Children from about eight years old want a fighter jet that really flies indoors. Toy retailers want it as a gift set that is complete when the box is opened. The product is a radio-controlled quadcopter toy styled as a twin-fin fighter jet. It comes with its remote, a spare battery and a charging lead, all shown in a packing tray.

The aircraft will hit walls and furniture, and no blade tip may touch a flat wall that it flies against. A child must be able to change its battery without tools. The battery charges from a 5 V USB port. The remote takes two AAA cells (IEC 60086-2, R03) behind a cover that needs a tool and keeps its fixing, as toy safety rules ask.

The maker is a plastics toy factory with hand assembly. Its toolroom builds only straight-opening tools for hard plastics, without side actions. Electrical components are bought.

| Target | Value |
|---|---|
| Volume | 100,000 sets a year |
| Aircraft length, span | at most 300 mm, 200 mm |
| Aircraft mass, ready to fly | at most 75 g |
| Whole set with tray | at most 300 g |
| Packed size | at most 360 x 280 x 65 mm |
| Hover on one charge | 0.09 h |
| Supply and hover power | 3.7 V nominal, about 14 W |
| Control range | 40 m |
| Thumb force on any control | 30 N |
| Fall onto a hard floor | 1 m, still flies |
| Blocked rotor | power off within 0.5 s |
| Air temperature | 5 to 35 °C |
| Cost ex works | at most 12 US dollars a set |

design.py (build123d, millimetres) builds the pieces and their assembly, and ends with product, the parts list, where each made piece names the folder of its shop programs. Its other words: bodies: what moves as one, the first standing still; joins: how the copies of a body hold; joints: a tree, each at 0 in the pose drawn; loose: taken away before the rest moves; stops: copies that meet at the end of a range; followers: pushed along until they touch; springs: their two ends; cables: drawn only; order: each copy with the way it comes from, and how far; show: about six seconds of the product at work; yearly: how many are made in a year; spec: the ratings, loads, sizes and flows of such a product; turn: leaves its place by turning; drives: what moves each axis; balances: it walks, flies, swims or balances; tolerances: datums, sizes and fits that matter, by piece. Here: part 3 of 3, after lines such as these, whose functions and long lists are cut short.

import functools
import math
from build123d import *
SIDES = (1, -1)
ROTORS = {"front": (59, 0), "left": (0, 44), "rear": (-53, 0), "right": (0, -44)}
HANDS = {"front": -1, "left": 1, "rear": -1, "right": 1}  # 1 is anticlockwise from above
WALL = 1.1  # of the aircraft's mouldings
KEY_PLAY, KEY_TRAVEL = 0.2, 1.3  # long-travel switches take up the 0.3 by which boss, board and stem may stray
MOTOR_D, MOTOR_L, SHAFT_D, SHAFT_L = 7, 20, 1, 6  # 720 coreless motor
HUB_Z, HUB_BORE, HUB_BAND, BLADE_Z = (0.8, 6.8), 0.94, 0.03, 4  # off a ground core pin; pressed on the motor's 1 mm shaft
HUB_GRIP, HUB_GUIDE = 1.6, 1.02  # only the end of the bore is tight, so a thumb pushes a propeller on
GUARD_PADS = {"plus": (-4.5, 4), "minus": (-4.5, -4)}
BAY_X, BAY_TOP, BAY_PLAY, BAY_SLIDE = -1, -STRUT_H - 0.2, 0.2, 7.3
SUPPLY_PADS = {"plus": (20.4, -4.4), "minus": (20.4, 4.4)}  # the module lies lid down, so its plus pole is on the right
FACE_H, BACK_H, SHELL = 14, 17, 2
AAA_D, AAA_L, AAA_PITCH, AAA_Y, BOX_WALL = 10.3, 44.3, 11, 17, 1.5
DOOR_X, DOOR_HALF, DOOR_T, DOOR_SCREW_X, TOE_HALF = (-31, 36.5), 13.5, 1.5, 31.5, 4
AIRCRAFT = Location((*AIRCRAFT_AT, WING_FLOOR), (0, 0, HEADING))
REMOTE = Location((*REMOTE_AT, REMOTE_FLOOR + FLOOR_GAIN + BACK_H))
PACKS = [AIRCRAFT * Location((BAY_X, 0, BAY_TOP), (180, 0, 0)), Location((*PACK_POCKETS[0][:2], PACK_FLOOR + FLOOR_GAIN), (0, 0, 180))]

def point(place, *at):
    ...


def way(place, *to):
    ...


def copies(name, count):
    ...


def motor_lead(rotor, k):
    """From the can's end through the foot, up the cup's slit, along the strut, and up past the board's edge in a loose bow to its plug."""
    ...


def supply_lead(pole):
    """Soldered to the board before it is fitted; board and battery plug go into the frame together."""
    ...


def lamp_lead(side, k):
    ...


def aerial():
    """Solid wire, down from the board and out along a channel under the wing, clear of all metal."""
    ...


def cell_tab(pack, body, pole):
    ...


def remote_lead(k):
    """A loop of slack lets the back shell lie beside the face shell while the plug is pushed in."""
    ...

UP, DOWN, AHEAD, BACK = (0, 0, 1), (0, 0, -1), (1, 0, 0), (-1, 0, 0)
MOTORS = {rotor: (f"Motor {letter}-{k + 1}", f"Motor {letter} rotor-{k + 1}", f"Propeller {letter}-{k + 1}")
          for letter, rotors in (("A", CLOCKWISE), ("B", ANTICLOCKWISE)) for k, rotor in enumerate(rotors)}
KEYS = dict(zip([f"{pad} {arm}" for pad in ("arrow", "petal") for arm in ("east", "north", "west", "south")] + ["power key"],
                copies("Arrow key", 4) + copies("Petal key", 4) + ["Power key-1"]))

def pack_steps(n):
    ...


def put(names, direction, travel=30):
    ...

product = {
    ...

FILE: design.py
    # Rails and what they feed:
    #   VBAT, 3.7 V at rest and 3.0 V flat out; 3.8 A in hover at 66% duty, 9.1 A flat out (10.7 A on a full cell), 12.2 A with all four motors at their limit:
    #     pouch cell (11.4 A, 22 A peak), protection board (it cuts off from 15 A), socket and plug (12 A, 20 A peak), two 1.5 leads to the flight board.
    #     Each motor, 1.4 A in hover, 2.2 A flat out and 3 A at most: a low-side MOSFET (20 A) with a flyback diode (2 A, 7 A repeated peak) and a shunt; two 0.7 leads along its strut to a keyed plug.
    #     A motor that stays at its limit for 0.2 s is blocked, and all four are stopped; its winding has then taken 1 J.
    #   +5V, 80 mA, from a step-up converter that works down to 2 V: the regulator, and two lamp strips of 20 mA on one MOSFET; two 0.5 leads each, in the wing's channels, to a keyed plug.
    #   +3V0, 40 mA, from the regulator: controller, gates, inertial sensor, barometer and transceiver, all on the board.
    #   Off: the button starts converter and regulator, and the controller holds them on. Off, board and protection take 6.5 uA, so a cell shipped at 30% lasts two years.
    #   Remote, 3 V, 40 mA: two AAA cells, two 0.9 leads to a keyed plug on the radio board, a resetting fuse and a MOSFET against reversed cells; keys, lamp and buzzer are on that board.
    #   Stop: a long press of the remote's power key, or the button, turns all MOSFETs off; taking the battery out isolates the aircraft.
    "cables": [
        *[motor_lead(rotor, k) for rotor in ROTORS for k in (0, 1)],
        *[supply_lead(pole) for pole in SUPPLY_PADS],
        aerial(),
        *[lamp_lead(side, k) for side in SIDES for k in (0, 1)],
        *[cell_tab(pack, body, pole) for pack, body in zip(PACKS, ("airframe", "tray")) for pole in GUARD_PADS],
        *[remote_lead(k) for k in (0, 1)],
    ],
    "order": [
        pack_steps(1), pack_steps(2),
        {"group": "chassis", "steps": [
            {"put": ["Frame-1"]},
            *[put([can, shaft], DOWN) for can, shaft, _ in MOTORS.values()],
            put(copies("Foot", 4), DOWN, 10),
            {"group": "electronics", "steps": [{"put": ["Flight board-1"]}, put(copies("Lead socket", 6), UP, 5),
                                               put(["Power switch-1", "Power switch plunger-1"], UP, 5), put(["Barometer pad-1"], UP, 5)]},
            put(["Battery plug-1"], UP), put(["@electronics"], UP, 10),
            put(copies("Board screw", 2), UP, 10), put(copies("Lead plug", 4), UP, 5),
            {"group": "wing", "steps": [{"put": ["Wing-1"]}, put(copies("Lamp strip", 2), DOWN, 15), put(copies("Fin", 2), UP, 15), put(copies("Fin plate", 2), DOWN, 15),
                                        put(["Canopy-1"], UP, 15), put(["Nozzle-1"], way(AIRCRAFT, *BACK), 15)]},
            put(["@wing"], UP), put(copies("Lead plug", 6)[4:], UP, 10)]},
        # The aircraft is closed upside down: the spine lies on its crown, the button hangs in it by its flange, and the towers find its bosses
        {"group": "aircraft", "steps": [
            {"put": ["Spine-1"]}, put(["Button-1"], DOWN, 15), put(["@chassis"], DOWN, 20), put(copies("Spine screw", 4), DOWN),
            put([blades for _, _, blades in MOTORS.values()], UP, 20)]},
        {"group": "remote", "steps": [
            {"put": ["Face shell-1"]},
            put(list(KEYS.values()), DOWN),
            {"group": "radio", "steps": [{"put": ["Radio board-1"]}, *[put([f"Key switch-{k + 1}", f"Key switch plunger-{k + 1}"], UP, 10) for k in range(9)], put(["Pilot lamp-1"], UP, 10),
                                         put(["Supply socket-1"], DOWN, 10)]},
            put(["@radio"], DOWN), put(copies("Radio screw", 5), DOWN, 15), put(["Supply plug-1"], DOWN, 15),
            {"group": "back", "steps": [
                {"put": ["Back shell-1"]}, put(["Door insert-1"], UP, 10),
                {"group": "link", "steps": [{"put": ["Link contact-1"]}, put(["Cell spring-1"], AHEAD, 10)]},
                {"group": "minus", "steps": [{"put": ["Terminal-2"]}, put(["Cell spring-2"], BACK, 10)]},
                put(["@link"], DOWN, 20), put(["@minus"], DOWN, 20), put(["Terminal-1"], DOWN, 20)]},
            put(["@back"], DOWN), put(copies("Shell screw", 4), DOWN), put(copies("AAA cell", 2), DOWN, 20),
            {"put": ["Door-1"], "turn": {"at": point(REMOTE, DOOR_X[0], AAA_Y, -BACK_H), "axis": [0, 1, 0], "angle": 40}, "from": DOWN, "travel": 20},
            put(["Door screw-1"], DOWN, 15)]},
        {"group": "spares", "steps": [{"put": ["Spares bag-1"]}, put(["Propeller A-3", "Propeller B-3"], AHEAD, 60)]},
        {"group": "packing", "steps": [{"put": ["Tray-1"]}, put(["Charging lead-1"], UP, 40)]},
        {"put": ["@aircraft"]},
        {"put": ["@battery 1"], "path": [way(AIRCRAFT, -BAY_SLIDE, 0, 0), [0, 0, -25]]},
        put(["@packing"], DOWN, 60), put(["@remote"], UP, 50), put(["@battery 2"], UP), put(["@spares"], UP),
    ],
    "show": [
        {"move": {"button": KEY_TRAVEL, "pick up remote": 45}, "seconds": 0.7},
        {"light": True, "seconds": 0.3},
        {"move": {"button": 0, "arrow south": KEY_TRAVEL, **{f"{rotor} rotor": 720 * HANDS[rotor] for rotor in ROTORS}}, "seconds": 1},
        {"move": {"take-off": 140, **{f"{rotor} rotor": 3240 * HANDS[rotor] for rotor in ROTORS}}, "seconds": 2, "steady": True},
        {"move": {"arrow south": 0, **{f"{rotor} rotor": 5760 * HANDS[rotor] for rotor in ROTORS}}, "seconds": 2, "steady": True},
    ],
    "tolerances": {name: {"features": [{"at": [0, 0, SHAFT_L - WALL - HUB_GRIP / 2], "size": [-HUB_BAND, HUB_BAND]}]} for name in ("Propeller A", "Propeller B")},
    # The mass is an estimate: aircraft 58, spare battery 16, remote 115, tray 65, charging lead 8. The loads are a thumb on a key.
    "spec": {"grams": 260, "volts": 3.7, "watts": 14, "run_hours": 0.09, "loads": [{"joint": name, "newtons": 30} for name in ("button", "arrow south", "petal south", "power key")]},
}
